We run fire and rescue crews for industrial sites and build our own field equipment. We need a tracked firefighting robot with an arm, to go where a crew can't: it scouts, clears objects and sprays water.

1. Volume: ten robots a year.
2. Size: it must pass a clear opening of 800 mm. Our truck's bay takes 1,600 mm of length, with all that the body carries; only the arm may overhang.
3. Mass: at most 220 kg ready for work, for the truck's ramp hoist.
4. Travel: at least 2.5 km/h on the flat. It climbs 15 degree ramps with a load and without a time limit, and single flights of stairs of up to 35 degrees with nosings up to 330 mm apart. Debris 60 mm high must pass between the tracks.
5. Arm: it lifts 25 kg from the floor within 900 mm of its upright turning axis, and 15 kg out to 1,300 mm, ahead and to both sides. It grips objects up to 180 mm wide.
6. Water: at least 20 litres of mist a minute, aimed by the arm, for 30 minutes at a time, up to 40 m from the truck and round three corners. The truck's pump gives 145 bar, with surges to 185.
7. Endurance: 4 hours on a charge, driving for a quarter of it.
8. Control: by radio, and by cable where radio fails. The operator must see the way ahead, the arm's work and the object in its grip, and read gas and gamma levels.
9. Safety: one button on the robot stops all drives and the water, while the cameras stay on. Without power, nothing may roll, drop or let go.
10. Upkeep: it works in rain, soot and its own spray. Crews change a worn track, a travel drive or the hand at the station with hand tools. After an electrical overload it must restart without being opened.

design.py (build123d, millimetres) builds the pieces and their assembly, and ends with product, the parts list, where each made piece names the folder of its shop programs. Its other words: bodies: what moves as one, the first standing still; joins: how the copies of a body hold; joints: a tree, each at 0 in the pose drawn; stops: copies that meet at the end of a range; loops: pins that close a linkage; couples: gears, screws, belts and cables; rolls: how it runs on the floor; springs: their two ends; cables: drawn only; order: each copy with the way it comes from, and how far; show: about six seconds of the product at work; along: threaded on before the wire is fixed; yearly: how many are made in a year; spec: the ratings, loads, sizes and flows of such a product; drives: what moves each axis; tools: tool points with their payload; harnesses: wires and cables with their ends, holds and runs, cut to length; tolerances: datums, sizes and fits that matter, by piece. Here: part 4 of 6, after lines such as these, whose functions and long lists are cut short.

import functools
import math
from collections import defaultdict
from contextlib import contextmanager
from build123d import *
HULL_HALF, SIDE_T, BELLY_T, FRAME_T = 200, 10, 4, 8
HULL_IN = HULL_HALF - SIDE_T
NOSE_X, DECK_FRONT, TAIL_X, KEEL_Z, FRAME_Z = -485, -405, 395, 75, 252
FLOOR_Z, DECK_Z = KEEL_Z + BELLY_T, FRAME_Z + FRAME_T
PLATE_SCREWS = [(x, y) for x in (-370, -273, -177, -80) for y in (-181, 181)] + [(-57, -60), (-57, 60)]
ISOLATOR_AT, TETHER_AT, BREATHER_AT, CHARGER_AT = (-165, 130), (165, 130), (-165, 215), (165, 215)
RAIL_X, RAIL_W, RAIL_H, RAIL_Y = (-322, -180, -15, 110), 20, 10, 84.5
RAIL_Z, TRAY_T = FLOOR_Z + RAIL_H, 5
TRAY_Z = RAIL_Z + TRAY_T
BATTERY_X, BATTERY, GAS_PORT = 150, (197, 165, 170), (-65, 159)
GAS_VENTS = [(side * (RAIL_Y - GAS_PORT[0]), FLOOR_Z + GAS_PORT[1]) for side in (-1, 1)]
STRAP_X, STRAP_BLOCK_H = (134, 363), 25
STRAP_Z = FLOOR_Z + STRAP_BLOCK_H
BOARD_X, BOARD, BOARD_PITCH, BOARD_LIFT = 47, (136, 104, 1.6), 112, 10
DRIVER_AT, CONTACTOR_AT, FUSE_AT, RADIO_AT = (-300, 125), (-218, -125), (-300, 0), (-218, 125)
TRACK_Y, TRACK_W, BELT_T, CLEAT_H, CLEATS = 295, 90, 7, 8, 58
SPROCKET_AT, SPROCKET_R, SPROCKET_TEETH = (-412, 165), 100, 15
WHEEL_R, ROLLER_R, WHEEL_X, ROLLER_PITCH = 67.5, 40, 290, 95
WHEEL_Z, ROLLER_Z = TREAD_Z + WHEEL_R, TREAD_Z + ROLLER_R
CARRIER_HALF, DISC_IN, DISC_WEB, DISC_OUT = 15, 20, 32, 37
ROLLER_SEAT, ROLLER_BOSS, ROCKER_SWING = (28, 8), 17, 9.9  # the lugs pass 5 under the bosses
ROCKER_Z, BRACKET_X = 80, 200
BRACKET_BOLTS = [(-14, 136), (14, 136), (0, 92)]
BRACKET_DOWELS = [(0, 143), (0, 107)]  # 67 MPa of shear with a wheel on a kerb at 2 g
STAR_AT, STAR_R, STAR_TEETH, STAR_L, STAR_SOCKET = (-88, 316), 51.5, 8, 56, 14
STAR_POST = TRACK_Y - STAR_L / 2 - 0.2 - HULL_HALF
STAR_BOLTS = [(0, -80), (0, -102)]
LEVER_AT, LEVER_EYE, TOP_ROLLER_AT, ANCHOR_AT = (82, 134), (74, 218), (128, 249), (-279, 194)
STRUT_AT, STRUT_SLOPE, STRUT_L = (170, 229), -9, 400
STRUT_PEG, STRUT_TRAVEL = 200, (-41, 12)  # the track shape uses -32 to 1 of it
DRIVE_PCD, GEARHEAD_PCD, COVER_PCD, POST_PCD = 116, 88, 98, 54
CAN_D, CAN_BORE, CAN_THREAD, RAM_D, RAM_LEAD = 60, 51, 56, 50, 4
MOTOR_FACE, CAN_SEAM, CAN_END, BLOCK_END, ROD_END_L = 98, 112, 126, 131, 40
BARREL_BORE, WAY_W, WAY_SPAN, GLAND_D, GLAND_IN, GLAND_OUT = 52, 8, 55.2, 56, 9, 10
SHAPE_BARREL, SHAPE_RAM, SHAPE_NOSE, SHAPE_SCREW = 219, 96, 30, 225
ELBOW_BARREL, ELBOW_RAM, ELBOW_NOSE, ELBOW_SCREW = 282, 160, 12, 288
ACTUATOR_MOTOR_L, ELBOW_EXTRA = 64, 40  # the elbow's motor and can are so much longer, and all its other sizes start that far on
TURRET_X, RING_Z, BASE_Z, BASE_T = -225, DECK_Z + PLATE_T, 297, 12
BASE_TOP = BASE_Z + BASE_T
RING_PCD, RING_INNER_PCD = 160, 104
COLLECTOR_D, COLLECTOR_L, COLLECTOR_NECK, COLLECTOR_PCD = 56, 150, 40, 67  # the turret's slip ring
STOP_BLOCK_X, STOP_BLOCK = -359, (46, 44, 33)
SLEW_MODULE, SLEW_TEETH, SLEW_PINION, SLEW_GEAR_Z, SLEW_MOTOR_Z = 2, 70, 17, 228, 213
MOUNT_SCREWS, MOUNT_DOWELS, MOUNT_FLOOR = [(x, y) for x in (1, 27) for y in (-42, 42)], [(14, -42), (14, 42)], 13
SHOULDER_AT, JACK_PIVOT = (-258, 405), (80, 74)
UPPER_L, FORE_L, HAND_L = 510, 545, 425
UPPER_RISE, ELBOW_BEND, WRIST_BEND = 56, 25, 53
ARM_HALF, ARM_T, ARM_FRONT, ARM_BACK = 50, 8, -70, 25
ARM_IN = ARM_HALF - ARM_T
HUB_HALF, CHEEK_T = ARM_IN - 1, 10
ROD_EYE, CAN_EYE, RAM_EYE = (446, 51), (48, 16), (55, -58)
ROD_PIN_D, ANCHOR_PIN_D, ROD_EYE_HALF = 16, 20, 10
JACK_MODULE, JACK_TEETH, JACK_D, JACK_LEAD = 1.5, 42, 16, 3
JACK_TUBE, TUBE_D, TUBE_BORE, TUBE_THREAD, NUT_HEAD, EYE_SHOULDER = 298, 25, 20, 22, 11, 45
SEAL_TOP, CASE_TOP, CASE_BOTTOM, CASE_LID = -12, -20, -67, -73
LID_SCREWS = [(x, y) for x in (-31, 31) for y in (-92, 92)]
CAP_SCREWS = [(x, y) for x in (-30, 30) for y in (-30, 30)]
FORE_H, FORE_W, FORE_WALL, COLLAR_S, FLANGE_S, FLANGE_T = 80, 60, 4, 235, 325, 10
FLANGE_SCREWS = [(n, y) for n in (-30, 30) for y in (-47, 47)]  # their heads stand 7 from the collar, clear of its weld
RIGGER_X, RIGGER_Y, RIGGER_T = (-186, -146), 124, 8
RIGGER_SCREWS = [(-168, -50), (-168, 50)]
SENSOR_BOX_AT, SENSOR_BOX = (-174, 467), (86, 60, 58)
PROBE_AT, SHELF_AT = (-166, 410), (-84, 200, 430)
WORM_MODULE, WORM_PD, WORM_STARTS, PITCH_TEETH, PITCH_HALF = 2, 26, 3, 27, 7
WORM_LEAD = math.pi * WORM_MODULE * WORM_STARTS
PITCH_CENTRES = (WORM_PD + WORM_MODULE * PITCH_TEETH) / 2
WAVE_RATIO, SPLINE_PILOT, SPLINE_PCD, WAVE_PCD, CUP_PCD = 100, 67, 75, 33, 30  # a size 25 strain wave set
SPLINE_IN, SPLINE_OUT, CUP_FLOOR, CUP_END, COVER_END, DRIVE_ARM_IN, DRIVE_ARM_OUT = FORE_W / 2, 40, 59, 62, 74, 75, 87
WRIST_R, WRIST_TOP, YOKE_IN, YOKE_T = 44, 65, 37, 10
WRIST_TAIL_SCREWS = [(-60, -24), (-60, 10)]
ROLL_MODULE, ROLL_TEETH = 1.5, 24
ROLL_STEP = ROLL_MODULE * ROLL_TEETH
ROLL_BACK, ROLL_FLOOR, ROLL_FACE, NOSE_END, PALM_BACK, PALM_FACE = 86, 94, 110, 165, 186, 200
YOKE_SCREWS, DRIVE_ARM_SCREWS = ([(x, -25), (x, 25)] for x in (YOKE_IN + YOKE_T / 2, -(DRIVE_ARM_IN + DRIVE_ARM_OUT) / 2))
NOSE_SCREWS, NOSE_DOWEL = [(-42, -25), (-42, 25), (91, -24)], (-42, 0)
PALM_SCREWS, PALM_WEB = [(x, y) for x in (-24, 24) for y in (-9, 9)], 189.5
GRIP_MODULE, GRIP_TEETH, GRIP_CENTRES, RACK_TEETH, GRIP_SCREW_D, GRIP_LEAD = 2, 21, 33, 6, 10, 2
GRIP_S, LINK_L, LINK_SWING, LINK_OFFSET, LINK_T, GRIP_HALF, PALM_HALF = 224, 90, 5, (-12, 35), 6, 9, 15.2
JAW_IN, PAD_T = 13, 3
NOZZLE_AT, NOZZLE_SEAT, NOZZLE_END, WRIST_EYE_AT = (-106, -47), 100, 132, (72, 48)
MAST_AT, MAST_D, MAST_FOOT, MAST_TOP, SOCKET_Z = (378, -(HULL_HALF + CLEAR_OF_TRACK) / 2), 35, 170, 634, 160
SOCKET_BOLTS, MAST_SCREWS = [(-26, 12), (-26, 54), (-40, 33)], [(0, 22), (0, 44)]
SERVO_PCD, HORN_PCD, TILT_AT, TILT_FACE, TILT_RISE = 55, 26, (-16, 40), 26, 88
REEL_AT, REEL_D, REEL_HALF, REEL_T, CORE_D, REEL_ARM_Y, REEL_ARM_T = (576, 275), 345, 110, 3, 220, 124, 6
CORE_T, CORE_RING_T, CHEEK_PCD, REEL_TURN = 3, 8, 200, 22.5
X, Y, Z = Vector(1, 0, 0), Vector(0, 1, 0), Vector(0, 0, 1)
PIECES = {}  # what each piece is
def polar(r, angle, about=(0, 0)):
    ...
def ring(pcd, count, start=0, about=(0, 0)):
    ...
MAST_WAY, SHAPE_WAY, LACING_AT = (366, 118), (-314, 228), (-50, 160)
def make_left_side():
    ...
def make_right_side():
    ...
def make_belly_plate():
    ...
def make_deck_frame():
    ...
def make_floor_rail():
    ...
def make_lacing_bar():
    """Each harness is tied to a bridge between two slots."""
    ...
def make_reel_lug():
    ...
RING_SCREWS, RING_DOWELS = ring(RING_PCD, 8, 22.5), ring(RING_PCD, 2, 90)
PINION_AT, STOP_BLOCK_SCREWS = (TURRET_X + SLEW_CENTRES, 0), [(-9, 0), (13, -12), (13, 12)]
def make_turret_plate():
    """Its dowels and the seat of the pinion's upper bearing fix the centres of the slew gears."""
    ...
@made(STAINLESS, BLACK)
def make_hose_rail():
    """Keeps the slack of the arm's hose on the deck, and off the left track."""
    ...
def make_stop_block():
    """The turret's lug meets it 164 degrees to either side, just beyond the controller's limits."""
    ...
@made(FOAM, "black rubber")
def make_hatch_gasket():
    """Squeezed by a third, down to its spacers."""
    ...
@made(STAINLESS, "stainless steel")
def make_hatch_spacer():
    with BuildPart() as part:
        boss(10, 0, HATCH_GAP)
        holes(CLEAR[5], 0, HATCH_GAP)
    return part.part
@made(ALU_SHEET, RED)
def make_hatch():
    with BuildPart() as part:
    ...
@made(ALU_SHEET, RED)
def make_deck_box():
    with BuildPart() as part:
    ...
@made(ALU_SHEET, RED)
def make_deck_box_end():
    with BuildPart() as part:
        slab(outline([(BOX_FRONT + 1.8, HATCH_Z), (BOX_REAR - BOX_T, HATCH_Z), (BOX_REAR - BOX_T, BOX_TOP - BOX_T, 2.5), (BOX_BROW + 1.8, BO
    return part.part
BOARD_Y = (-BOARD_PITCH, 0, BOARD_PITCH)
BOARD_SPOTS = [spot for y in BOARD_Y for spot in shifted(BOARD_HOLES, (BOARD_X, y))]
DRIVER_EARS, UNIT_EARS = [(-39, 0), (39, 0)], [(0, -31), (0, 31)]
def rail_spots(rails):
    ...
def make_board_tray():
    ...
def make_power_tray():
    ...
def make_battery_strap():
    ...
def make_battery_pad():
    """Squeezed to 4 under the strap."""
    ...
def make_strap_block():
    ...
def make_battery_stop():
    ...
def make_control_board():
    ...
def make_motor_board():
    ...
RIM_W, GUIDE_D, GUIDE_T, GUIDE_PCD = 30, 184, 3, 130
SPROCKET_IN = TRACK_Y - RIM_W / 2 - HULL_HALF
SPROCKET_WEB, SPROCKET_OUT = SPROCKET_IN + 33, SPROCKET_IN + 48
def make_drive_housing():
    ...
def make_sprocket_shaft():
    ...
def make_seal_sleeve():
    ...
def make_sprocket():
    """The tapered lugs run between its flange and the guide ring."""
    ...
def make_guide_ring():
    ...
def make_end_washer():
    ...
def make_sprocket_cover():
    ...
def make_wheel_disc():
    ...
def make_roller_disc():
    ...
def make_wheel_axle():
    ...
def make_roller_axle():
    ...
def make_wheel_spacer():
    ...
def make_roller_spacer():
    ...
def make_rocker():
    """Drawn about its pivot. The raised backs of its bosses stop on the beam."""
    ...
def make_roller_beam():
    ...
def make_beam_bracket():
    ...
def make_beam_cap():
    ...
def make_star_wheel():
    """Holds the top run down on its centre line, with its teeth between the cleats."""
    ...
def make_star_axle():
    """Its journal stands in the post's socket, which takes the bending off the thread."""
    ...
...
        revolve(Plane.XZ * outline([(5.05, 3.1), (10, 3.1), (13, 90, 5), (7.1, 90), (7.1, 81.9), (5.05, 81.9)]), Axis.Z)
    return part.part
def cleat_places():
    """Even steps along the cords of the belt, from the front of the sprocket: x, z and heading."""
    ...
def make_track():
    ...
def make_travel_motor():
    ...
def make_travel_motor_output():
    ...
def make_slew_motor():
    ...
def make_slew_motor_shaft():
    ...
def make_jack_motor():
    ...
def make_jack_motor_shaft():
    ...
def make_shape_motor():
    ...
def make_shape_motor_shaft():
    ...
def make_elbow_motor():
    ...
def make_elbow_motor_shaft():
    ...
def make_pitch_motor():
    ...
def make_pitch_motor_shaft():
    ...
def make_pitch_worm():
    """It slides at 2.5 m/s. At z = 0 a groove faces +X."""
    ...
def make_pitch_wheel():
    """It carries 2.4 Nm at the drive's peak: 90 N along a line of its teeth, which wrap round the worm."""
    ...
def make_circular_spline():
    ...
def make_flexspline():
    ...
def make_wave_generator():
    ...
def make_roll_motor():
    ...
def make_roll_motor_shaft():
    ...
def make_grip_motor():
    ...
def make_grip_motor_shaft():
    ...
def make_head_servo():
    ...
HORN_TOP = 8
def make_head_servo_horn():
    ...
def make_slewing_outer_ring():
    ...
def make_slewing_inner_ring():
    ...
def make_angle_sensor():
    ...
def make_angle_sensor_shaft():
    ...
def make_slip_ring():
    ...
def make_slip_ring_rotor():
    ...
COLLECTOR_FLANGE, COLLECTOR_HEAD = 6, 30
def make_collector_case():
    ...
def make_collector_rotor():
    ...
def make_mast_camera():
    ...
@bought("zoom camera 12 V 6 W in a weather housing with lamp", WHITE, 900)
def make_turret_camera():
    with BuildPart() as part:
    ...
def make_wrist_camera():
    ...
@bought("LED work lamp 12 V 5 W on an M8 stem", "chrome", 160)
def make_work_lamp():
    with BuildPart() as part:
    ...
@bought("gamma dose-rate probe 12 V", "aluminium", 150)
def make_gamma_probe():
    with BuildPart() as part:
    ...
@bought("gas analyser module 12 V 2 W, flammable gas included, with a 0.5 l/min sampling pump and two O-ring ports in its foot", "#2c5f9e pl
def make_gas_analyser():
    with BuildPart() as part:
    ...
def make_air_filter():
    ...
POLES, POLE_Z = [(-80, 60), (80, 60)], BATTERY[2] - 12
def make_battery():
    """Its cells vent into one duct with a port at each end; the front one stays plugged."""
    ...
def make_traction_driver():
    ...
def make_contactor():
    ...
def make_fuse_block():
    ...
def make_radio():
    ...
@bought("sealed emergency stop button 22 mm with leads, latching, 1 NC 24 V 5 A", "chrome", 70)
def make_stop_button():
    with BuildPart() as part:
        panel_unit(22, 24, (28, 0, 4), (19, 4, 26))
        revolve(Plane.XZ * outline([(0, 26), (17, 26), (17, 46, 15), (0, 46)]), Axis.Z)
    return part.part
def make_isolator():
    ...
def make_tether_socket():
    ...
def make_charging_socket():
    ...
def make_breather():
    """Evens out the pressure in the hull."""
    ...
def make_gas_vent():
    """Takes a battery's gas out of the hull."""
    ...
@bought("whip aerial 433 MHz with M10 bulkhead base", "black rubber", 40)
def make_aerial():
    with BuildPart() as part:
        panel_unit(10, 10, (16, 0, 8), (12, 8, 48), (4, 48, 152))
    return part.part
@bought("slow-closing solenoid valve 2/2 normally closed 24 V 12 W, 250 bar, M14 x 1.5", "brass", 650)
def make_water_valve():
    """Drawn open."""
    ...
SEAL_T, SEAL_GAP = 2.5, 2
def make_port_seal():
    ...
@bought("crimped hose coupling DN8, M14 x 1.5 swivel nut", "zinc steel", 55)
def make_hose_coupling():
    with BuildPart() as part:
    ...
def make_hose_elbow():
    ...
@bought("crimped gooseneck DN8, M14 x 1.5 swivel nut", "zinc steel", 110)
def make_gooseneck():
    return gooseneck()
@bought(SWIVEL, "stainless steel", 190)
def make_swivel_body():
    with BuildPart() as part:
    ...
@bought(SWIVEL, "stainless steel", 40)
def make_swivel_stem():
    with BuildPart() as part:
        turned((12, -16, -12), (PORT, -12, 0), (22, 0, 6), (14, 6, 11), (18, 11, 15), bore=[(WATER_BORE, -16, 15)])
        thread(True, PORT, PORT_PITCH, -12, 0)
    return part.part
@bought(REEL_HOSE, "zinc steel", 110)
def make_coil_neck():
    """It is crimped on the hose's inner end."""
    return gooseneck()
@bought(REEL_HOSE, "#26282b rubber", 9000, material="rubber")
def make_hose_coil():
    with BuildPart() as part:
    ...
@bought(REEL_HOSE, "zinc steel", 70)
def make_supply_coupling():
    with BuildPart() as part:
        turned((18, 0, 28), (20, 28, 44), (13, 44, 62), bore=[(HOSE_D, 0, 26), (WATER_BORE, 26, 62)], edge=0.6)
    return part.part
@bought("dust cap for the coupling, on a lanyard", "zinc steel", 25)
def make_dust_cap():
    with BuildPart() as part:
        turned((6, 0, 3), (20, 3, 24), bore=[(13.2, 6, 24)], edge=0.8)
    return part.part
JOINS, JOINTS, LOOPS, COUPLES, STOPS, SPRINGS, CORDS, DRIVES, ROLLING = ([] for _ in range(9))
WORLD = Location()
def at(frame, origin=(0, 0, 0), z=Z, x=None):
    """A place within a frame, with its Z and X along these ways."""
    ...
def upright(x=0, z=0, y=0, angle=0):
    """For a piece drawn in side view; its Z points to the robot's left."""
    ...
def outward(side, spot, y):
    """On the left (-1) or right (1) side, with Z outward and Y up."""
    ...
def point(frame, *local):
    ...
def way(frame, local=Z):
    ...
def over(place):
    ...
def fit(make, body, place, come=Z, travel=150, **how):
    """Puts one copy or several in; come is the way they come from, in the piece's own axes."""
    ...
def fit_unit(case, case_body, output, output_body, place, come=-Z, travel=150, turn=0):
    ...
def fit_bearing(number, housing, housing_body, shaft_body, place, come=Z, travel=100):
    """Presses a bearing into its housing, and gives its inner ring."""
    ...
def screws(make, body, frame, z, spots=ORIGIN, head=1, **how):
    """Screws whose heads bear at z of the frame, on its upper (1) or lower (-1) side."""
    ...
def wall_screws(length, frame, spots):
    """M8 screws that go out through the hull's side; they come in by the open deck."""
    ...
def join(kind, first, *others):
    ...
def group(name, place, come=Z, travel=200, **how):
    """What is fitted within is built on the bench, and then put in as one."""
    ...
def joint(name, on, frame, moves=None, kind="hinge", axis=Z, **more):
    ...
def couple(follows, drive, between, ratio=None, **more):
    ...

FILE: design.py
def drive(name, by, rated, peak, speed):
    """Screw drives are rated at their shortest lever. Those without a brake hold by their self-locking screw, the camera heads by their gears' drag."""
    DRIVES.append({"joint": name, "by": by, "rated": rated, "peak": peak, "speed": speed, "brake": "brake" in PIECES[by[0].rpartition("-")[0]]["bought"]})


def strut_frame(start, end):
    """Z from one pin to the other and Y along the pins; and their distance."""
    line = Vector(end) - Vector(start)
    return at(WORLD, tuple(start), line, Y.cross(line)), line.length


SIDES = {-1: "left", 1: "right"}
ARM = at(WORLD, (SHOULDER_AT[0], 0, SHOULDER_AT[1]), Y, -X) * Rot(0, 0, UPPER_RISE)
FORE = ARM * Pos(UPPER_L, 0) * Rot(0, 0, -ELBOW_BEND)
WRIST = FORE * Pos(FORE_L, 0)
HAND = WRIST * Rot(0, 0, -WRIST_BEND)
TOOL = at(HAND, z=X, x=-Z)
JACK_FRAME, JACK_L = strut_frame((SHOULDER_AT[0] + JACK_PIVOT[0], 0, SHOULDER_AT[1] + JACK_PIVOT[1]), point(ARM, *ROD_EYE, 0))
REEL = upright(*REEL_AT, angle=REEL_TURN)
BATTERIES = [Pos(BATTERY_X + BATTERY[0] / 2, side * RAIL_Y, FLOOR_Z) * Rot(0, 0, 90 + 90 * side) for side in SIDES]
HOLDS, HEADS, STAGES = {}, {}, {}


def fit_clamp(name, make, body, place):
    axis, height, screw_length = (HOSE_AXIS, HOSE_CLAMP_H, 40) if make in (make_hose_clamp, make_hose_guide) else (CABLE_AXIS, CABLE_CLAMP_H, 25)
    HOLDS[name] = {"by": fit(make, body, place, travel=25), "at": point(place, 0, 0, axis), "along": way(place, X)}
    screws(cap_screw(4, screw_length), body, place, height, CLAMP_HOLES)


def fit_tie_mount(name, on, body, place, d=5, **how):
    mount = fit(make_tie_mount, body, place, **how)
    join("glue", on, mount)
    HOLDS[name] = {"tie": mount, "at": point(place, 0, 0, 5 + d / 2), "along": way(place, X)}


def fit_port_seal(body, tip, z=0):
    """A ring between a port's floor and the tip of its fitting, at z; Z leads out of the port."""
    fit(make_port_seal, body, tip * Pos(0, 0, z - (SEAL_GAP + SEAL_T) / 2), travel=25)


def fit_grommet(name, wall, bore, place, body="hull", hole=20, **how):
    HOLDS[name] = {"by": fit(grommet(hole, wall, bore), body, place, **how), "at": point(place, 0, 0, wall / 2), "along": way(place)}


def fit_panel_unit(make, m, wall, place, **how):
    fit(make, "hull", place, travel=40)
    fit(panel_nut(m), "hull", over(place * Pos(0, 0, -wall)), travel=28, **how)


def weld_hull():
    belly = fit(make_belly_plate, "hull", upright())
    join("weld", belly, *fit(make_floor_rail, "hull", [Pos(x, 0, FLOOR_Z) for x in RAIL_X], travel=200))
    join("weld", belly, *fit(make_strap_block, "hull", [Pos(x, y, FLOOR_Z) for x, y in rail_spots(STRAP_X)], travel=200))
    join("weld", belly, *fit(make_battery_stop, "hull", [battery * Pos(0, -(BATTERY[1] + RAIL_H) / 2 - 1) for battery in BATTERIES], travel=200))
    sides = [fit(make_left_side, "hull", upright(y=-HULL_IN)), fit(make_right_side, "hull", upright(y=HULL_HALF), -Z)]
    join("weld", belly, *sides, *fit(make_reel_lug, "hull", [upright(y=y) for y in (SIDE_T - REEL_ARM_Y, REEL_ARM_Y)], X))
    join("weld", fit(make_lacing_bar, "hull", Pos(LACING_AT[0], 0, LACING_AT[1])), *sides)
    join("weld", fit(make_deck_frame, "hull", Pos(0, 0, FRAME_Z)), belly, *sides)


def fit_travel_drive(side):
    name, place = f"{SIDES[side]} sprocket", outward(side, SPROCKET_AT, HULL_HALF)
    turn = 180 if side < 0 else 0
    keyed = place * Rot(0, 0, turn)
    with group(f"{SIDES[side]} travel drive", place):
        housing = fit(make_drive_housing, "hull", place)
        rings = [fit_bearing(6206, housing, "hull", name, place * Pos(0, 0, 52), -Z)]
        shaft = fit(make_sprocket_shaft, name, keyed, -Z)
        join("press", shaft, *rings, fit_bearing(6206, housing, "hull", name, place * Pos(0, 0, -4), -Z))
        join("press", housing, fit(make_shaft_seal, "hull", place * Pos(0, 0, 71)))
        fit(make_seal_sleeve, name, place * Pos(0, 0, 68))
        join("press", shaft, fit(key(6, 6, 25), name, keyed * Pos(7.5, 0, -37), X), fit(key(8, 7, 25), name, keyed * Pos(11, 0, 84), X))
        motor = fit_unit(make_travel_motor, "hull", make_travel_motor_output, name, place * Pos(0, 0, -8), turn=turn)
        screws(cap_screw(5, 25), "hull", place, 10, ring(GEARHEAD_PCD, 4, 45))
    screws(cap_screw(6, 20), "hull", place, 10, ring(DRIVE_PCD, 6, 30))
    with group(name, place):
        sprocket = fit(make_sprocket, name, keyed)
        fit(make_guide_ring, name, keyed * Pos(0, 0, SPROCKET_IN - GUIDE_T), -Z)
        screws(button_screw(5, 12), name, keyed, SPROCKET_IN - GUIDE_T, ring(GUIDE_PCD, 10), -1)
    fit(make_end_washer, name, place * Pos(0, 0, SPROCKET_WEB))
    screws(cap_screw(10, 25), name, place, SPROCKET_WEB + 4)
    fit(make_sprocket_cover, name, place * Pos(0, 0, SPROCKET_OUT))
    screws(button_screw(5, 12), name, place, SPROCKET_OUT + 3, ring(COVER_PCD, 6, 30))
    joint(name, "hull", upright(*SPROCKET_AT, side * TRACK_Y))
    drive(name, motor, 43, 120, 460)  # 1.27 Nm x 38 x 0.9; 3 km/h
    return sprocket


def fit_wheel(name, side, spot, carrier, body, large, turn=0):
    """Two discs on a live axle; gives the discs."""
    number, disc, axle, spacer, m = (6004, make_wheel_disc, make_wheel_axle, make_wheel_spacer, 16) if large else (6001, make_roller_disc, make_roller_axle, make_roller_spacer, 10)
    place, gap = outward(side, spot, TRACK_Y) * Rot(0, 0, turn), CARRIER_HALF - BEARINGS[number][2]
    back = place * Rot(0, 180, 0)
    inner = fit_bearing(number, carrier, body, name, back * Pos(0, 0, gap))
    fit(spacer, name, place * Pos(0, 0, -gap))
    outer = fit_bearing(number, carrier, body, name, place * Pos(0, 0, gap))
    discs = [fit(disc, name, place)]
    join("press", fit(axle, name, place), inner, outer)
    discs.append(fit(disc, name, back))
    fit(lock_nut(m), name, back * Pos(0, 0, DISC_WEB))
    joint(name, body, upright(*spot, side * TRACK_Y))
    return discs


def fit_bogie(side, end):
    """A beam with one road wheel and a rocker with two rollers; end is -1 at the front."""
    label = f"{SIDES[side]} {'front' if end < 0 else 'rear'}"
    flat, bracket = at(WORLD, (0, side * TRACK_Y, 0), Y * -end, X * end), outward(side, (end * BRACKET_X, 0), HULL_HALF)
    pivot, body, wheels = flat * Pos(ROLLER_PITCH, ROCKER_Z), f"{label} rocker", {}
    join("press", f"{SIDES[side].title()} side-1", *fit(dowel(10, 20), "hull", [bracket * Pos(x, y, -SIDE_T) for x, y in BRACKET_DOWELS]))
    fit(make_beam_bracket, "hull", bracket)
    with group(f"{label} bogie", WORLD, -Z):
        beam = fit(make_roller_beam, "hull", flat)
        with group(body, pivot, -Y):
            rocker = fit(make_rocker, body, pivot)
            join("press", rocker, fit(bush(12.05, 14, 14), body, pivot * Pos(0, 0, -7)))
        join("press", beam, fit(dowel(12, 30), "hull", pivot * Pos(0, 0, -CARRIER_HALF)))
        for which, x in (("inner", ROLLER_PITCH / 2), ("outer", 1.5 * ROLLER_PITCH)):
            wheels[f"{label} {which} roller"] = fit_wheel(f"{label} {which} roller", side, (end * x, ROLLER_Z), rocker, body, False, x)
        wheels[f"{label} wheel"] = fit_wheel(f"{label} wheel", side, (end * WHEEL_X, WHEEL_Z), beam, "hull", True)
    face = outward(side, (end * BRACKET_X, 0), TRACK_Y + CARRIER_HALF)
    join("press", beam, *fit(dowel(10, 45), "hull", [face * Pos(x, y, -40) for x, y in BRACKET_DOWELS]))
    fit(make_beam_cap, "hull", face)
    wall_screws(130, bracket, BRACKET_BOLTS)
    joint(body, "hull", pivot, range=[-ROCKER_SWING, ROCKER_SWING], holds_by="load")
    STOPS.extend({"joint": body, "at": limit, "between": [rocker, beam]} for limit in (-ROCKER_SWING, ROCKER_SWING))
    return wheels


def build_actuator(name, on, pushes, start, end, make_can, make_barrel, barrel_end, make_ram, ram_length, make_screw, make_motor, make_output, stroke, cable=(CAN_WAY, 4.5), extra=0):
    """A screw actuator between two pins; gives its geared motor."""
    eye, length = strut_frame(start, end)
    frame, can, screw, slide = eye * Pos(0, 0, extra), f"{name} actuator", f"{name} screw", f"{name} ram"
    block = fit(make_thrust_block, can, frame)
    front = fit_bearing(7201, block, can, screw, frame * Pos(0, 0, 121))
    spindle = fit(make_screw, screw, frame)
    join("press", spindle, front, fit_bearing(7201, block, can, screw, frame * Pos(0, 0, 108), -Z))
    fit(thin_nut(12, "x1"), screw, over(frame * Pos(0, 0, 108)))
    motor = fit_unit(make_motor, can, make_output, screw, frame * Pos(0, 0, MOTOR_FACE))
    screws(button_screw(4, 40), can, frame, BLOCK_END, ACTUATOR_SCREWS)
    with group(f"{name} can", frame, -Z):
        fit(make_can, can, eye)
        fit_grommet(f"{name} can", 5, cable[1], over(eye * Pos(*cable[0], 23)), can, 9)
    fit(dog_screw(6, 8), can, at(frame, (CAN_D / 2 + 0.4, 0, CAN_PEG), X), travel=20)
    fit(make_actuator_vent, can, at(frame, (0, CAN_D / 2, CAN_PEG), Y), travel=20)
    nut_place, mouth = eye * Pos(0, 0, length - ROD_END_L - ram_length), frame * Pos(0, 0, barrel_end)
    ram_nut = fit(make_ram_nut, slide, nut_place)
    fit(make_ram, slide, nut_place)
    with group(f"{name} barrel", frame, travel=400):
        join("press", fit(make_barrel, can, frame), fit(make_ram_gland, can, mouth))
        fit(make_ram_seal, can, mouth * Pos(0, 0, GLAND_OUT - 6))
    fit_rod_end(f"{name} rod end", slide, eye * Pos(0, 0, length))
    joint(can, on, eye, axis=Y, range=[-12, 12])
    joint(slide, can, nut_place, kind="slide", range=stroke)
    joint(screw, can, frame * Pos(0, 0, 120))
    LOOPS.append({"between": [slide, pushes], "at": list(end), "axis": [0, 1, 0]})
    couple(screw, slide, [spindle, ram_nut], -360 / RAM_LEAD)
    return motor


def fit_rod_end(name, body, eye):
    with group(name, eye, travel=30):
        fit(make_rod_end, body, eye)
        fit(thin_nut(12), body, eye * Pos(0, 0, -ROD_END_L), -Z)


def fit_idler_arm(side):
    label, y = SIDES[side], side * TRACK_Y
    arm, slide, wheels = f"{label} idler arm", f"{label} strut", {}
    pivot, anchor = outward(side, LEVER_AT, HULL_HALF), outward(side, ANCHOR_AT, HULL_HALF)
    strut, _ = strut_frame((STRUT_AT[0], y, STRUT_AT[1]), (IDLER_AT[0], y, IDLER_AT[1]))
    for make, place in ((make_lever_pivot, pivot), (make_anchor_post, anchor)):
        fit(make, "hull", place)
        wall_screws(22, place, ring(POST_PCD, 4, 45))
    with group(arm, pivot):
        lever = fit(make_idler_lever, arm, upright(y=y))
        join("weld", lever, fit(make_strut_root, arm, strut))
        join("press", lever, fit(bush(30, 34, 30), arm, upright(*LEVER_AT, y + CARRIER_HALF)))
        wheels[f"{label} top roller"] = fit_wheel(f"{label} top roller", side, TOP_ROLLER_AT, lever, arm, False, 20)
        with group(f"{slide} barrel", strut, travel=300):
            tube = fit(make_strut_barrel, arm, strut)
            fit(make_strut_lock_ring, arm, strut * Pos(0, 0, ROOT_END), -Z)
            fit(make_strut_seal, arm, strut * Pos(0, 0, BARREL_END - 6))
        spring = fit(make_tension_spring, arm, strut * Pos(0, 0, SPRING_SEAT), travel=300)
        with group(slide, strut):  # pushed home in a press
            rod = fit(make_strut_rod, slide, strut)
            head = fit(make_idler_head, slide, upright(*IDLER_AT, y, STRUT_SLOPE), X)
            fit(cap_screw(12, 35), slide, over(strut * Pos(0, 0, ROD_FLOOR)), travel=200)
            wheels[f"{label} idler"] = fit_wheel(f"{label} idler", side, IDLER_AT, head, slide, True, -18)
        pegs = [fit(dog_screw(10, 10), arm, at(strut, (end * (ROD_D / 2 + 7.4), 0, STRUT_PEG), X * end), travel=20) for end in SIDES]
        with group(f"{label} shape actuator", WORLD, -X):
            motor = build_actuator(f"{label} shape", "hull", arm, (ANCHOR_AT[0], y, ANCHOR_AT[1]), (LEVER_EYE[0], y, LEVER_EYE[1]),
                                   make_actuator_can, make_shape_barrel, SHAPE_BARREL, make_shape_ram, SHAPE_RAM + SHAPE_NOSE, make_shape_screw, make_shape_motor, make_shape_motor_shaft, [-53, 14])
        join("press", lever, fit(dowel(12, 30), arm, upright(*LEVER_EYE, y + CARRIER_HALF)))
    fit(make_pivot_cap, "hull", pivot * Pos(0, 0, PIVOT_END))
    fit(e_clip(12), "hull", outward(side, ANCHOR_AT, TRACK_Y + EYE_HALF + 0.12) * Rot(0, 0, -90), -X, 30)
    joint(f"{label} track shape", "hull", upright(*LEVER_AT, y), arm, range=[-9, 40])
    joint(slide, arm, strut * Pos(0, 0, STRUT_PEG), kind="slide", range=list(STRUT_TRAVEL), holds_by="load")
    STOPS.extend({"joint": slide, "at": limit, "between": [rod, stop]} for limit, stop in zip(STRUT_TRAVEL, (tube, pegs[0])))
    SPRINGS.append({"copy": spring, "from": [arm, point(strut, 0, 0, SPRING_SEAT)], "to": [slide, point(strut, 0, 0, ROD_FLOOR)]})
    drive(f"{label} track shape", motor, 240, 360, 5)  # 4.1 kN on a lever of 59 to 84; the taut track asks 185 Nm at most
    return wheels


def fit_running_gear(side):
    label = SIDES[side]
    post = outward(side, STAR_AT, HULL_HALF)
    fit(make_star_post, "hull", post)
    wall_screws(25, post, STAR_BOLTS)
    sprocket = fit_travel_drive(side)
    wheels = {**fit_bogie(side, -1), **fit_bogie(side, 1), **fit_idler_arm(side)}
    # The track is laid on with the strut drawn in by a ratchet strap. It runs round and follows the idler, but is listed with the hull
    track = fit(make_track, "hull", upright(y=side * TRACK_Y), in_place="wound")
    x, z, _ = min(cleat_places(), key=lambda cleat: math.dist(cleat[:2], STAR_AT))
    hub, name = at(WORLD, point(post, 0, 0, STAR_POST + 0.2), Y * side, Vector(x - STAR_AT[0], 0, z - STAR_AT[1])), f"{label} star wheel"
    with group(name, hub):
        join("press", fit(make_star_wheel, name, hub), fit(bush(20, 24, 50), name, hub * Pos(0, 0, 3)))
    fit(make_star_axle, "hull", post * Pos(0, 0, STAR_POST))
    joint(name, "hull", upright(*STAR_AT, side * TRACK_Y))
    for wheel, discs in wheels.items():
        couple(wheel, f"{label} sprocket", [discs[0], sprocket], belt=track)
    ROLLING.append([f"{label} sprocket", sprocket])  # it rolls on the track that this sprocket drives


def fit_tilt_head(name, body, foot, make_camera, dip):
    face = at(foot, (TILT_AT[0], -TILT_FACE, TILT_AT[1]), Y, -X)
    with group(f"{name} head", foot):
        fit(make_tilt_housing, body, foot)
        servo = fit_unit(make_head_servo, body, make_head_servo_horn, name, face, Z, turn=-dip)
        screws(cap_screw(3, 8), body, face, 3, ring(SERVO_PCD, 4, 45))
    screws(cap_screw(3, 12), body, foot, 8, ring(HORN_PCD, 4, 45))
    fit_clamp(name, cable_clamp(5), body, foot * Pos(HEAD_CLAMP_X, 0, 8))
    bracket = face * Pos(0, 0, HORN_TOP) * Rot(0, 0, -dip)
    seat_place = at(bracket, (0, TILT_RISE, CAMERA_OUT), Y, X)
    with group(name, bracket):
        fit(make_camera_bracket, name, bracket)
        fit(make_camera_angle, name, bracket)
        screws(button_screw(6, 20), name, bracket, 0, [TRIM_BOLT], -1)
        fit(lock_nut(6), name, bracket * Pos(*TRIM_BOLT, 2 * BRACKET_T))
        HEADS[name] = (foot, servo[0], fit(make_camera, name, seat_place))
        screws(cap_screw(4, 12), name, seat_place, -BRACKET_T, CAMERA_SCREWS, -1)
    screws(button_screw(3, 8), name, bracket, BRACKET_T, ring(HORN_PCD, 4, 45))
    joint(f"{name} tilt", body, face, name, range=[dip - 45, dip + 45])
    drive(f"{name} tilt", servo, 3, 5, 30)


def fit_mast():
    socket, top = Pos(*MAST_AT, SOCKET_Z), Pos(*MAST_AT, MAST_TOP + PAN_H)
    fit(make_mast_socket, "hull", socket, -Y, 30)
    wall_screws(20, upright(MAST_AT[0], SOCKET_Z, -HULL_HALF), SOCKET_BOLTS)
    fit_grommet("mast grommet", SIDE_T, 5.5, upright(*MAST_WAY, -HULL_IN), travel=30)
    with group("mast", socket):
        tube, hose_arm = fit(make_mast_tube, "hull", Pos(*MAST_AT, MAST_FOOT)), Pos(*MAST_AT, MAST_TOP + HOSE_ARM_Z) * Rot(0, 0, HOSE_ARM_TURN)
        join("weld", fit(make_pan_housing, "hull", Pos(*MAST_AT, MAST_TOP)), tube, fit(make_hose_arm, "hull", hose_arm, X))
        fit_clamp("mast hose", make_hose_clamp, "hull", hose_arm * Pos(HOSE_ARM_R, 0) * Rot(0, 0, -90))
        servo = fit_unit(make_head_servo, "hull", make_head_servo_horn, "mast head", top, Z)
        screws(cap_screw(3, 8), "hull", top, 3, ring(SERVO_PCD, 4, 45))
        fit_tilt_head("mast camera", "mast head", top * Pos(0, 0, HORN_TOP), make_mast_camera, 3)
    fit(set_screw(8, 30), "hull", [at(socket, (-MAST_D / 2 - 30, y, z), -X) for y, z in MAST_SCREWS], travel=40)
    joint("mast pan", "hull", top, "mast head", range=[-180, 180])
    drive("mast pan", servo, 3, 5, 30)


def fit_electrics():
    for side, label in SIDES.items():
        fit_grommet(f"{label} grommet", SIDE_T, 4.5, outward(side, SHAPE_WAY, HULL_IN), path=[[0, -side * 50, 0], [0, 0, 150]])
        for which, x, z in (("front", -190, 200), ("middle", 20 if side > 0 else 115, 190), ("rear", 290, 190)):
            fit_tie_mount(f"{label} {which}", f"{label.title()} side-1", "hull", at(WORLD, (x, side * HULL_IN, z), Y * -side), 6, path=[[0, -side * 40, 0], [0, 0, 200]])
    for make, m, (y, z) in ((make_isolator, 26, ISOLATOR_AT), (make_tether_socket, 20, TETHER_AT), (make_breather, 20, BREATHER_AT), (make_charging_socket, 20, CHARGER_AT)):
        fit_panel_unit(make, m, BELLY_T, at(WORLD, (TAIL_X, y, z), X), path=[[-100, 0, 0], [0, -y, 0], [0, 0, 250]])
    for y, z in GAS_VENTS:
        fit_panel_unit(make_gas_vent, 10, BELLY_T, at(WORLD, (TAIL_X, y, z), X, Z), path=[[-100, 0, 0], [0, 0, 100]])
    with group("power tray", WORLD):
        fit(make_power_tray, "hull", Pos(0, 0, RAIL_Z))
        units = [(make_traction_driver, (DRIVER_AT[0], side * DRIVER_AT[1]), DRIVER_EARS) for side in SIDES]
        for make, spot, ears in units + [(make_contactor, CONTACTOR_AT, UNIT_EARS), (make_fuse_block, FUSE_AT, DRIVER_EARS), (make_radio, RADIO_AT, UNIT_EARS)]:
            fit(make, "hull", Pos(*spot, TRAY_Z))
            screws(cap_screw(4, 10), "hull", Pos(*spot, TRAY_Z), 5, ears)
    with group("board tray", WORLD):
        fit(make_board_tray, "hull", Pos(0, 0, RAIL_Z))
        fit(make_board_spacer, "hull", [Pos(x, y, TRAY_Z) for x, y in BOARD_SPOTS])
    screws(button_screw(5, 12), "hull", WORLD, TRAY_Z, rail_spots(RAIL_X))
    for make, y in zip((make_motor_board, make_control_board, make_motor_board), BOARD_Y):
        fit(make, "hull", Pos(BOARD_X, y, TRAY_Z + BOARD_LIFT), travel=200)
    STAGES["boards in"] = screws(button_screw(3, 6), "hull", WORLD, TRAY_Z + BOARD_LIFT + BOARD[2], BOARD_SPOTS)[-1]
    fit(make_battery, "hull", BATTERIES, travel=200)
    for (side, label), battery in zip(SIDES.items(), BATTERIES):
        with group(f"{label} battery strap", WORLD):
            join("glue", fit(make_battery_strap, "hull", upright(y=side * RAIL_Y)), fit(make_battery_pad, "hull", battery * Pos(0, 0, BATTERY[2] - 2), -Z))
    screws(button_screw(5, 12), "hull", WORLD, STRAP_Z + 2, rail_spots(STRAP_X))
    for battery in BATTERIES:
        screws(button_screw(6, 10), "hull", battery, POLE_Z + 1, POLES)


def fit_hub_bearings(number, hub, hub_body, other_body, frame):
    return [fit_bearing(number, hub, hub_body, other_body, at(frame, z=Z * side) * Pos(0, 0, HUB_HALF - BEARINGS[number][2]), travel=30) for side in SIDES]


def fit_trunnions(make, journal, rings, hub, hub_body, frame, sensor_side):
    for side, inner_ring in zip(SIDES, rings):
        place = at(frame, z=Z * side)
        join("press", fit(make, "upper arm", place, travel=40), inner_ring)
        screws(button_screw(5, 12), "upper arm", place, ARM_HALF + 5, ring(journal + 22, 4, 45))
    _, shaft = fit_unit(make_angle_sensor, "upper arm", make_angle_sensor_shaft, hub_body, at(frame, z=Z * sensor_side) * Pos(0, 0, ARM_HALF + 5), Z, 70)
    join("glue", hub, shaft)


def fit_jack(cheeks):
    frame, pinion = JACK_FRAME, "jack pinion"
    with group("jack case", frame, -Z, 60):
        case = fit(make_jack_case, "jack", frame)
        join("press", case, *[fit(bush(16.05, 18, 20), "jack", at(frame, (0, 10.5 * side, 0), Y * side)) for side in SIDES])
        fit_tie_mount("jack", case, "jack", at(frame, (0, 102, -45), Y, Z))
    join("press", fit(dowel(16, 80), "turret", at(frame, (0, -40, 0), Y)), *cheeks)
    gears = []
    for side, spot in zip(SIDES, JACK_SPOTS):
        screw, rod, axis = f"{SIDES[side]} jack screw", f"{SIDES[side]} pull rod", frame * Pos(*spot)
        keyed, foot = axis * Rot(0, 0, 90 + 180 / JACK_TEETH), JACK_L - EYE_SHOULDER - JACK_TUBE - NUT_HEAD
        rings = [fit_bearing(7201, case, "jack", screw, axis * Pos(0, 0, z), come, 50) for z, come in ((-30, Z), (-46, -Z))]
        join("press", case, fit(make_jack_seal, "jack", axis * Pos(0, 0, SEAL_TOP - 7), travel=50))
        spindle = fit(make_jack_screw, screw, keyed)
        join("press", spindle, *rings, fit(key(4, 4, 10), screw, keyed * Pos(3.5, 0, -57), path=[list(Vector(way(keyed, X)) * 6), list(Vector(way(keyed, -Z)) * 40)]))
        gears.append((screw, fit(make_jack_gear, screw, keyed * Pos(0, 0, -60), -Z, 40)))
        fit(thin_nut(10, "x1"), screw, over(axis * Pos(0, 0, -60)), travel=30)
        with group(rod, frame):
            fit(make_pull_rod, rod, axis * Pos(0, 0, foot + NUT_HEAD))
            jack_nut = fit(make_jack_nut, rod, axis * Pos(0, 0, foot), -Z)
            fit(make_screw_wiper, rod, axis * Pos(0, 0, foot + WIPER_LIP), -Z, 20)
            plug = fit(make_rod_plug, rod, over(axis * Pos(0, 0, JACK_L)), -Z)
            join("press", plug, fit(bush(16.05, 18, 20), rod, at(axis, (0, -ROD_EYE_HALF, JACK_L), Y)))
        joint(screw, "jack", axis * Pos(0, 0, -33))
        joint(rod, "jack", axis * Pos(0, 0, foot), kind="slide", range=[-62, 108])
        LOOPS.append({"between": [rod, "upper arm"], "at": point(axis, 0, 0, JACK_L), "axis": [0, 1, 0]})
        if side < 0:
            couple(screw, rod, [spindle, jack_nut], -360 / JACK_LEAD)
    with group("jack drive", frame, -Z, 40):
        fit(make_jack_lid, "jack", frame)
        motor = fit_unit(make_jack_motor, "jack", make_jack_motor_shaft, pinion, frame * Pos(0, 0, CASE_LID), turn=90)
        screws(button_screw(5, 16), "jack", frame, CASE_BOTTOM, ring(46, 4, 45))
        middle = fit(make_jack_gear, pinion, over(frame * Pos(0, 0, -48) * Rot(0, 0, 90)), -Z)
        join("glue", motor[1], middle)
        fit(make_jack_motor_cover, "jack", frame * Pos(0, 0, CASE_LID), -Z)
    screws(cap_screw(5, 16), "jack", frame, CASE_LID, LID_SCREWS, -1)
    screws(cap_screw(5, 60), "jack", frame, CASE_LID - JACK_COVER_SEAT, CAP_SCREWS, -1)
    joint("jack", "turret", frame, axis=Y, range=[-65, 40])
    joint(pinion, "jack", frame * Pos(0, 0, CASE_LID))
    couple(pinion, gears[0][0], [middle, gears[0][1]], -1)
    couple(gears[1][0], pinion, [gears[1][1], middle], -1)
    couple(rod, screw, [jack_nut, spindle], -JACK_LEAD / 360)
    drive("shoulder", motor, 510, 800, 4)  # 8.8 kN on a lever of 58 to 109


def fit_turret():
    axis, motor_axis, shoulder = Pos(TURRET_X, 0, 0), Pos(*PINION_AT, SLEW_MOTOR_Z), upright(*SHOULDER_AT)
    with group("turret on its plate", WORLD):
        plate = fit(make_turret_plate, "hull", Pos(0, 0, DECK_Z))
        journals = [fit_bearing(6805, plate, "hull", "slew pinion", motor_axis * Pos(0, 0, MOUNT_H), -Z)]
        join("press", plate, *fit(dowel(6, 20), "hull", [axis * Pos(*RING_DOWELS[0], DECK_Z)] + [motor_axis * Pos(x, y, MOUNT_H - 10) for x, y in MOUNT_DOWELS]))
        join("press", plate, fit(make_diamond_pin, "hull", axis * Pos(*RING_DOWELS[1], RING_Z)))
        fit_unit(make_slewing_outer_ring, "hull", make_slewing_inner_ring, "turret", axis * Pos(0, 0, RING_Z), Z)
        screws(cap_screw(8, 25), "hull", axis, DECK_Z, RING_SCREWS, -1)
        fit(make_stop_block, "hull", Pos(STOP_BLOCK_X, 0, RING_Z))
        screws(cap_screw(8, 25), "hull", Pos(STOP_BLOCK_X, 0), DECK_Z, STOP_BLOCK_SCREWS, -1)
        with group("turret", WORLD):
            hub = fit(make_shoulder_hub, "turret", shoulder)
            cheeks = [fit(make_turret_cheek, "turret", shoulder * Pos(0, 0, z), come) for z, come in ((HUB_HALF - CHEEK_T, Z), (-HUB_HALF, -Z))]
            join("weld", hub, *cheeks)
            join("weld", fit(make_turret_base, "turret", axis, -Z), *cheeks, fit(make_turret_lug, "turret", axis, X))
            fit_outrigger()
            rings = fit_hub_bearings(6006, hub, "turret", "upper arm", ARM)
            fit_jack(cheeks)
        fit_unit(make_collector_case, "hull", make_collector_rotor, "turret", axis * Pos(0, 0, BASE_Z))  # bedded in sealant
        screws(cap_screw(4, 12), "turret", axis, BASE_Z - COLLECTOR_FLANGE, ring(COLLECTOR_PCD, 4, 45), -1)
        gear = fit(make_slew_gear, "turret", axis, -Z)
        screws(cap_screw(8, 70), "turret", axis, SLEW_GEAR_Z + 10, ring(RING_INNER_PCD, 6), -1)
        with group("slewing drive", WORLD, -Z):
            mount = fit(make_slew_mount, "hull", motor_axis)
            journals.append(fit_bearing(6805, mount, "hull", "slew pinion", motor_axis * Pos(0, 0, MOUNT_FLOOR - 7)))
            pinion = fit(make_slew_pinion, "slew pinion", motor_axis)
            motor = fit_unit(make_slew_motor, "hull", make_slew_motor_shaft, "slew pinion", motor_axis)
            screws(button_screw(5, 20), "hull", motor_axis, MOUNT_FLOOR - 3, ring(52, 4, 45))
        join("press", pinion, *journals)
        screws(cap_screw(6, 55), "hull", motor_axis, 0, MOUNT_SCREWS, -1)
    screws(cap_screw(6, 18), "hull", WORLD, RING_Z, PLATE_SCREWS)
    joint("turret", "hull", axis * Pos(0, 0, RING_Z + 14), range=[-160, 160])
    joint("slew pinion", "hull", motor_axis * Pos(0, 0, sum(PINION_FACE) / 2))
    couple("slew pinion", "turret", [pinion, gear], -SLEW_TEETH / SLEW_PINION)
    drive("turret", motor, 150, 250, 15)
    return hub, rings


def fit_arm_pin(make, place, half):
    fit(make, "upper arm", place, travel=170)
    for side in SIDES:
        end = at(place, z=Z * side) * Pos(0, 0, half)
        fit(make_pin_washer, "upper arm", end, travel=20)
        screws(button_screw(6, 12), "upper arm", end, PIN_WASHER_T)

def fit_upper_arm(hub, rings):
    body = "upper arm"
    web = at(ARM, (0, ARM_FRONT + WEB_T, 0), -Y, X)
    with group(body, ARM, X, 600):
        left = fit(make_left_arm_side, body, ARM * Pos(0, 0, -ARM_HALF))
        plates = [fit(make_arm_web, body, web, Y), fit(make_arm_tie, body, at(ARM, (0, ARM_BACK - WEB_T, 0), Y, X), -Y)]
        join("weld", left, *plates)
        join("weld", fit(make_right_arm_side, body, ARM * Pos(0, 0, ARM_IN)), *plates)
        for name, s in (("channel", 235), ("elbow", 385)):
            fit_tie_mount(name, left, body, ARM * Pos(s, -52, -ARM_IN), 6, come=Y if s < TIE_S[0] else -Y)
        join("tie", left, fit(make_arm_strap, body, at(ARM, (ARM_STRAP_S, 0, -ARM_HALF), X), in_place="tied"))
    fit_trunnions(make_shoulder_trunnion, 30, rings, hub, "turret", ARM, 1)
    fit(make_rod_spacer, body, [ARM * Pos(*ROD_EYE, z) for z in (-ARM_HALF - ROD_SPACER_T, ARM_HALF)], Y, 40)
    fit_arm_pin(make_rod_pin, ARM * Pos(*ROD_EYE), ROD_PIN_HALF)
    for z, side in ((-ARM_IN, 1), (EYE_HALF + 0.5, -1)):
        fit(make_anchor_spacer, body, ARM * Pos(*CAN_EYE, z), path=[[0, 28 * side, 0], [0, 0, 300]])
    start, end = point(ARM, *CAN_EYE, 0), point(FORE, *RAM_EYE, 0)
    with group("elbow actuator", strut_frame(start, end)[0], travel=550):
        motor = build_actuator("elbow", body, "forearm", start, end, make_elbow_can, make_elbow_barrel, ELBOW_BARREL, make_elbow_ram, ELBOW_RAM + ELBOW_NOSE,
                               make_elbow_screw, make_elbow_motor, make_elbow_motor_shaft, [-109, 21], (ELBOW_WAY, 5.5), ELBOW_EXTRA)
    fit_arm_pin(make_anchor_pin, ARM * Pos(*CAN_EYE), ANCHOR_PIN_HALF)
    joint("shoulder", "turret", ARM, body, range=list(UPPER_RANGE))  # all that the screw jack sweeps
    drive("elbow", motor, 315, 480, 4)  # 9.6 kN on a lever of 33 to 80


def fit_forearm():
    body, top = "forearm", at(FORE, z=Y, x=X)
    with group(body, FORE, X):
        tube = fit(make_forearm_tube, body, FORE)
        hub, collar = fit(make_elbow_hub, body, FORE), fit(make_forearm_collar, body, FORE, X)
        flange = fit(make_rear_flange, body, FLANGE * Pos(0, 0, -FLANGE_T))
        join("weld", tube, hub, collar, flange, fit(make_forearm_clevis, body, FORE, -Y))
        join("weld", collar, flange, fit(make_guard_lug, body, top))
        rings = fit_hub_bearings(6005, hub, body, "upper arm", FORE)
    fit_trunnions(make_elbow_trunnion, 25, rings, hub, body, ARM * Pos(UPPER_L, 0), -1)
    join("press", "Forearm clevis-1", fit(hard_dowel(12, 50), body, FORE * Pos(*RAM_EYE, -25)))
    fit_gland("gland", at(FORE, (*FORE_WAY, -FORE_W / 2), -Z))
    joint("elbow", "upper arm", FORE, body, range=[ELBOW_BEND - 115, ELBOW_BEND - 8])  # all that the actuator sweeps


def fit_gland(name, place):
    HOLDS[name] = {"by": fit(make_cable_gland, "forearm", place), "at": point(place, 0, 0, 11), "along": way(place)}


def fit_wrist():
    """The front of the forearm is built and wired on the bench, plugged up, and bolted on."""
    body = "forearm"
    with group("front of the forearm", FORE, X):
        join("weld", fit(make_wrist_tube, body, FORE), fit(make_front_flange, body, FLANGE, -Z), fit(make_clamp_post, body, FORE * Pos(*WRIST_CLAMP_AT, FORE_W / 2)))
        fit_gland("wrist gland", FORE * Pos(*WRIST_WAY, FORE_W / 2))
        with group("wrist gear", FORE, X):
            build_pitch_gear()
        for side in SIDES:
            screws(button_screw(6, 16), body, WRIST, side * FORE_W / 2, WRIST_TAIL_SCREWS, side)
        fit_roll_gear()
        fit_clamp("wrist tube", cable_clamp(5.5), body, FORE * Pos(*WRIST_CLAMP_AT, DRIVE_ARM_OUT))
        fit_clamp("yoke", cable_clamp(5.5), "wrist", HAND * Pos(*YOKE_CLAMP_AT, DRIVE_ARM_OUT))
    screws(cap_screw(6, 20), body, FLANGE, -FLANGE_T, FLANGE_SCREWS, -1)
    fit_clamp("forearm hose", make_hose_guide, body, FORE * Pos(*FORE_CLAMP_AT, FORE_W / 2) * Rot(0, 0, -90))


FLANGE, PITCH_WORM = at(FORE, (FLANGE_S, 0, 0), X, Y), at(WRIST, (0, PITCH_CENTRES, 0), X, -Y)


def build_pitch_gear():
    housing, wave = fit(make_wrist_housing, "forearm", WRIST), "wave generator"
    front = fit_bearing(7201, housing, "forearm", "pitch worm", PITCH_WORM * Pos(0, 0, WORM_END), -Z, 120)
    left = fit_bearing(6004, housing, "forearm", "wrist", WRIST * Pos(0, 0, -28))
    inner = fit_bearing(6807, housing, "forearm", wave, WRIST * Pos(0, 0, -15))
    with group("worm wheel", WRIST):
        hub = fit(make_pitch_hub, wave, WRIST)
        join("press", hub, fit(key(4, 4, 10), wave, WRIST * Pos(WHEEL_BORE / 2 - 2.5, 0, -6), X))
        wheel = fit(make_pitch_wheel, wave, WRIST, -Z)
    join("press", hub, wheel, inner, fit_bearing(6908, housing, "forearm", wave, WRIST * Pos(0, 0, 15)))
    with group("worm", PITCH_WORM, path=[list(Vector(way(PITCH_WORM)) * -100)], lead=WORM_LEAD, at=point(PITCH_WORM)):  # it is screwed in past the wheel
        shaft, worm = fit(make_worm_shaft, "pitch worm", PITCH_WORM), fit(make_pitch_worm, "pitch worm", PITCH_WORM)
        join("press", shaft, worm, fit(dowel(4, 16), "pitch worm", at(PITCH_WORM, (-8, 0, WORM_PIN), X)))
    join("press", shaft, front, fit_bearing(7201, housing, "forearm", "pitch worm", PITCH_WORM * Pos(0, 0, -34), -Z))
    motor = fit_unit(make_pitch_motor, "forearm", make_pitch_motor_shaft, "pitch worm", PITCH_WORM * Pos(0, 0, -WRIST_R))
    screws(cap_screw(4, 12), "forearm", PITCH_WORM, -WRIST_R - 5, [(-x, y) for x, y in PITCH_MOTOR_EARS], -1)
    fit(make_bearing_retainer, "forearm", WRIST * Pos(0, 0, 27))
    generator = fit(make_wave_generator, wave, WRIST)
    screws(cap_screw(3, 16), wave, WRIST, SPLINE_OUT - 1, WAVE_SCREWS)
    join("press", fit(make_wrist_shaft, "wrist", HAND), left)
    _, cup = fit_unit(make_circular_spline, "forearm", make_flexspline, "wrist", WRIST, Z, turn=-WRIST_BEND)
    with group("wrist cover", WRIST):
        right = fit_bearing(6808, fit(make_wrist_cover, "forearm", WRIST), "forearm", "wrist", WRIST * Pos(0, 0, CUP_END + 2), -Z)
        join("press", fit(make_output_ring, "wrist", HAND, -Z), right)
    screws(strong_screw(4, 50), "forearm", WRIST, COVER_END - 4, SPLINE_SCREWS)
    fit(make_drive_arm, "wrist", HAND * Pos(0, 0, DRIVE_ARM_IN))
    screws(strong_screw(6, 40), "wrist", HAND, DRIVE_ARM_OUT, CUP_SCREWS)
    joint("wrist pitch", "forearm", WRIST, "wrist", range=[WRIST_BEND - 90, WRIST_BEND + 90])
    joint(wave, "forearm", WRIST)
    joint("pitch worm", "forearm", PITCH_WORM)
    couple(wave, "wrist pitch", [generator, cup], -WAVE_RATIO, unit=True)
    couple("pitch worm", wave, [worm, wheel], PITCH_TEETH / WORM_STARTS, starts=WORM_STARTS)
    drive("wrist pitch", motor, 120, 170, 12)  # 0.127 Nm x 3 x 0.9 x 9 x 0.7 x 100 x 0.7 = 151 Nm


def fit_roll_gear():
    body, motor_axis, eye = "wrist", TOOL * Pos(2 * ROLL_STEP, 0), TOOL * Pos(*WRIST_EYE_AT)
    fit(make_yoke_arm, body, HAND * Pos(0, 0, -YOKE_IN - YOKE_T), -Z)
    with group("roll gear", TOOL, travel=250):
        case = fit(make_roll_case, body, TOOL)
        join("press", case, fit(hard_dowel(10, 30), body, TOOL * Pos(ROLL_STEP, 0, ROLL_BACK)), fit(dowel(6, 20), body, TOOL * Pos(*NOSE_DOWEL, ROLL_FACE - 15)))
        motor = fit_unit(make_roll_motor, body, make_roll_motor_shaft, "roll pinion", motor_axis * Pos(0, 0, ROLL_BACK))
        screws(cap_screw(4, 12), body, motor_axis, ROLL_FLOOR - 4, ring(31, 4, 45))
        pinion = fit(make_roll_pinion, "roll pinion", motor_axis * Pos(0, 0, ROLL_FLOOR + 1))
        join("glue", motor[1], pinion)
        stator, rotor = fit_unit(make_slip_ring, body, make_slip_ring_rotor, "hand", TOOL)
        join("glue", case, stator)  # both halves are bedded in silicone, which gives
        with group("roll idler", TOOL):
            idler = fit(make_roll_idler, "roll idler", TOOL * Pos(ROLL_STEP, 0, ROLL_FLOOR + 0.2) * Rot(0, 0, 180 / ROLL_TEETH))
            join("press", idler, fit(bush(10.05, 14, 15), "roll idler", TOOL * Pos(ROLL_STEP, 0, ROLL_FLOOR + 0.5)))
        fit(make_camera_clamp, body, TOOL, Y)
        screws(cap_screw(4, 40), body, TOOL * Plane.ZX.location, 66, CLAMP_SCREWS)
        fit(make_wrist_camera, body, eye, -Z, 250)
        STAGES["wrist leads"] = fit(make_lens_hood, body, eye * Pos(0, 0, CLAMP_S + 10))
        with group("slip ring cover", TOOL, -Z, 40):
            fit(make_slip_ring_cover, body, TOOL)
            HOLDS["ring cover"] = {"by": fit(make_notch_grommet, body, TOOL), "at": point(TOOL, 0, sum(RING_COVER_WALL) / 2, RING_LEAD_S), "along": way(TOOL, Y)}
        screws(cap_screw(3, 10), body, TOOL, ROLL_BACK - 3, RING_COVER_SCREWS, -1)
    with group("roll spindle", TOOL):
        nose = fit(make_roll_nose, body, TOOL)
        rings = [fit_bearing(6808, nose, body, "hand", TOOL * Pos(0, 0, z), come) for z, come in ((124, -Z), (NOSE_END - 7, Z))]
        spindle = fit(make_roll_spindle, "hand", TOOL)
        join("press", spindle, *rings)
        join("glue", spindle, rotor)
        fit(make_spindle_seal, "hand", TOOL * Pos(0, 0, PALM_BACK - 6))
        fit(make_spindle_circlip, "hand", TOOL * Pos(0, 0, 122.25), -Z)
    screws(cap_screw(5, 40), body, TOOL, ROLL_FACE + 5, YOKE_SCREWS)
    screws(cap_screw(5, 16), body, TOOL, ROLL_FACE + 5, NOSE_SCREWS)
    screws(strong_screw(6, 40), body, TOOL, ROLL_FACE, DRIVE_ARM_SCREWS)
    with group("nozzle", TOOL, travel=150):
        join("press", fit(make_nozzle, body, TOOL * Pos(*NOZZLE_AT)), fit(make_swirl_insert, body, TOOL * Pos(*NOZZLE_AT, SWIRL_S), -Z, 30))
        fit_port_seal(body, over(TOOL * Pos(*NOZZLE_AT, NOZZLE_SEAT)), -16)
    fit(make_hose_elbow, body, TOOL * Pos(*NOZZLE_AT, NOZZLE_SEAT), -Z, 20)
    joint("wrist roll", body, TOOL * Pos(0, 0, 137), "hand", range=[-180, 180])
    joint("roll idler", body, TOOL * Pos(ROLL_STEP, 0, 102))
    joint("roll pinion", body, motor_axis * Pos(0, 0, ROLL_BACK))
    couple("roll idler", "wrist roll", [idler, spindle], -1)
    couple("roll pinion", "roll idler", [pinion, idler], -1)
    drive("wrist roll", motor, 20, 30, 30)  # its bridge limits it to the peak


def fit_gripper():
    flats = {-1: at(HAND, z=Y, x=X), 1: at(HAND, z=-Y, x=X)}
    flat, pins, feed = flats[-1], [], math.radians(GRIP_R)
    swings = [round(math.degrees(math.asin((half + JAW_IN + PAD_T - GRIP_CENTRES) / LINK_L)) - LINK_SWING, 1) for half in (0, 100)]
    with group("grip drive", TOOL):
        fit(make_palm_base, "hand", TOOL)
        motor = fit_unit(make_grip_motor, "hand", make_grip_motor_shaft, "grip screw", TOOL * Pos(0, 0, PALM_BACK))
        screws(sunk_screw(3, 8), "hand", TOOL, PALM_WEB, ring(26, 4, 45))
    screws(cap_screw(4, 16), "hand", TOOL, PALM_FACE - 5, PALM_SCREWS)
    with group("grip screw", TOOL):
        spindle = fit(make_grip_screw, "grip screw", TOOL)
        with group("grip rack", TOOL, -Z):
            rack, rack_nut = fit(make_grip_rack, "grip rack", TOOL * Pos(0, 0, RACK_S)), fit(make_grip_nut, "grip rack", TOOL * Pos(0, 0, RACK_S + RACK_L))
            join("press", rack, rack_nut)
        fit(make_thrust_bearing, "hand", TOOL * Pos(0, 0, BRIDGE_FLOOR - 4))
        fit(make_screw_bridge, "hand", TOOL)
        fit(make_plain_washer, "grip screw", TOOL * Pos(0, 0, BRIDGE_END + 0.1))
        fit(thin_nut(6), "grip screw", TOOL * Pos(0, 0, BRIDGE_END + 1.7))
    lower = fit(make_palm_plate, "hand", flats[1] * Pos(0, 0, PALM_HALF))
    screws(button_screw(5, 12), "hand", flats[1], PALM_HALF + 4, PALM_PLATE_SCREWS)
    for side, frame in flats.items():
        label = SIDES[side]
        link, guide, finger = f"{label} drive link", f"{label} guide link", f"{label} finger"
        root = frame * Pos(GRIP_S, GRIP_CENTRES)
        second, knuckle, swing = root * Pos(*LINK_OFFSET), root * Pos(*polar(LINK_L, LINK_SWING)), Rot(0, 0, LINK_SWING)
        pins += [p * Pos(0, 0, -20) for p in (root, second)]
        with group(finger, frame, Y):
            jaw = fit(make_finger, finger, knuckle)
            join("glue", jaw, *[fit(make_finger_pad, finger, at(knuckle * Pos(*spot) * Rot(0, 0, slope), z=-Y, x=X)) for spot, slope in PADS])
            fit(make_guide_link, guide, second * swing, -X)
            join("press", jaw, *fit(dowel(8, 30), finger, [knuckle * Pos(*spot, -15) for spot in ((0, 0), LINK_OFFSET)]))
            plates = [fit(make_drive_link, link, root * swing * Pos(0, 0, -GRIP_HALF - LINK_T), -Z)]
            dowels = fit(hard_dowel(5, 30), link, [root * swing * Pos(*spot, -15) for spot in GRIP_DOWELS])
            wheel = fit(make_grip_wheel, link, root * swing)
            join("press", wheel, fit(bush(8.05, 10, 18), link, root * Pos(0, 0, -GRIP_HALF)))
            plates.append(fit(make_drive_link, link, root * swing * Pos(0, 0, GRIP_HALF)))
            for pin in dowels:
                join("press", pin, wheel, *plates)
        joint("grip" if side < 0 else link, "hand", root, link, range=swings)
        joint(guide, "hand", second)
        joint(finger, link, knuckle)
        LOOPS.append({"between": [guide, finger], "at": point(knuckle, *LINK_OFFSET, 0), "axis": way(frame)})
        if side < 0:
            couple("grip rack", "grip", [rack, wheel], feed)
        else:
            couple(link, "grip rack", [wheel, rack], 1 / feed)
    upper = fit(make_palm_plate, "hand", flat * Pos(0, 0, PALM_HALF))
    for pin in fit(dowel(8, 40), "hand", pins):
        join("press", pin, lower, upper)
    screws(button_screw(5, 12), "hand", flat, PALM_HALF + 4, PALM_PLATE_SCREWS)
    joint("grip rack", "hand", TOOL * Pos(0, 0, GRIP_S), kind="slide", range=[feed * angle for angle in swings])
    joint("grip screw", "hand", TOOL * Pos(0, 0, BRIDGE_FLOOR))
    couple("grip screw", "grip rack", [spindle, rack_nut], -360 / GRIP_LEAD)
    drive("grip", motor, 60, 90, 8)  # 2.5 and 3.8 Nm on the screw; 500 N a jaw at the peak, which the screw then holds


RIGGER_FACE = upright(y=-RIGGER_Y)
INSTRUMENTS = RIGGER_FACE * Pos(*SENSOR_BOX_AT)
AIR_FILTERS = [at(INSTRUMENTS, (x, y, -RIGGER_T), -Z, Y) for x, y in AIR_PORTS]
LAMP = at(INSTRUMENTS, (16, SENSOR_BOX[1] / 2, 24), Y, X)


def fit_outrigger():
    with group("outrigger", WORLD, X, 150):
        join("weld", fit(make_outrigger, "turret", WORLD), fit(make_camera_shelf, "turret", Pos(*SHELF_AT), Y))
        fit(make_air_filter, "turret", AIR_FILTERS, travel=30)
        for side, bore in ((-1, 9.5), (1, 7.5)):
            fit_clamp(f"{SIDES[side]} base", cable_clamp(bore), "turret", Pos(RIGGER_CLAMP_AT[0], side * BASE_CLAMP_Y, BASE_TOP + RIGGER_T))
    screws(button_screw(8, 20), "turret", WORLD, BASE_TOP + RIGGER_T, RIGGER_SCREWS)
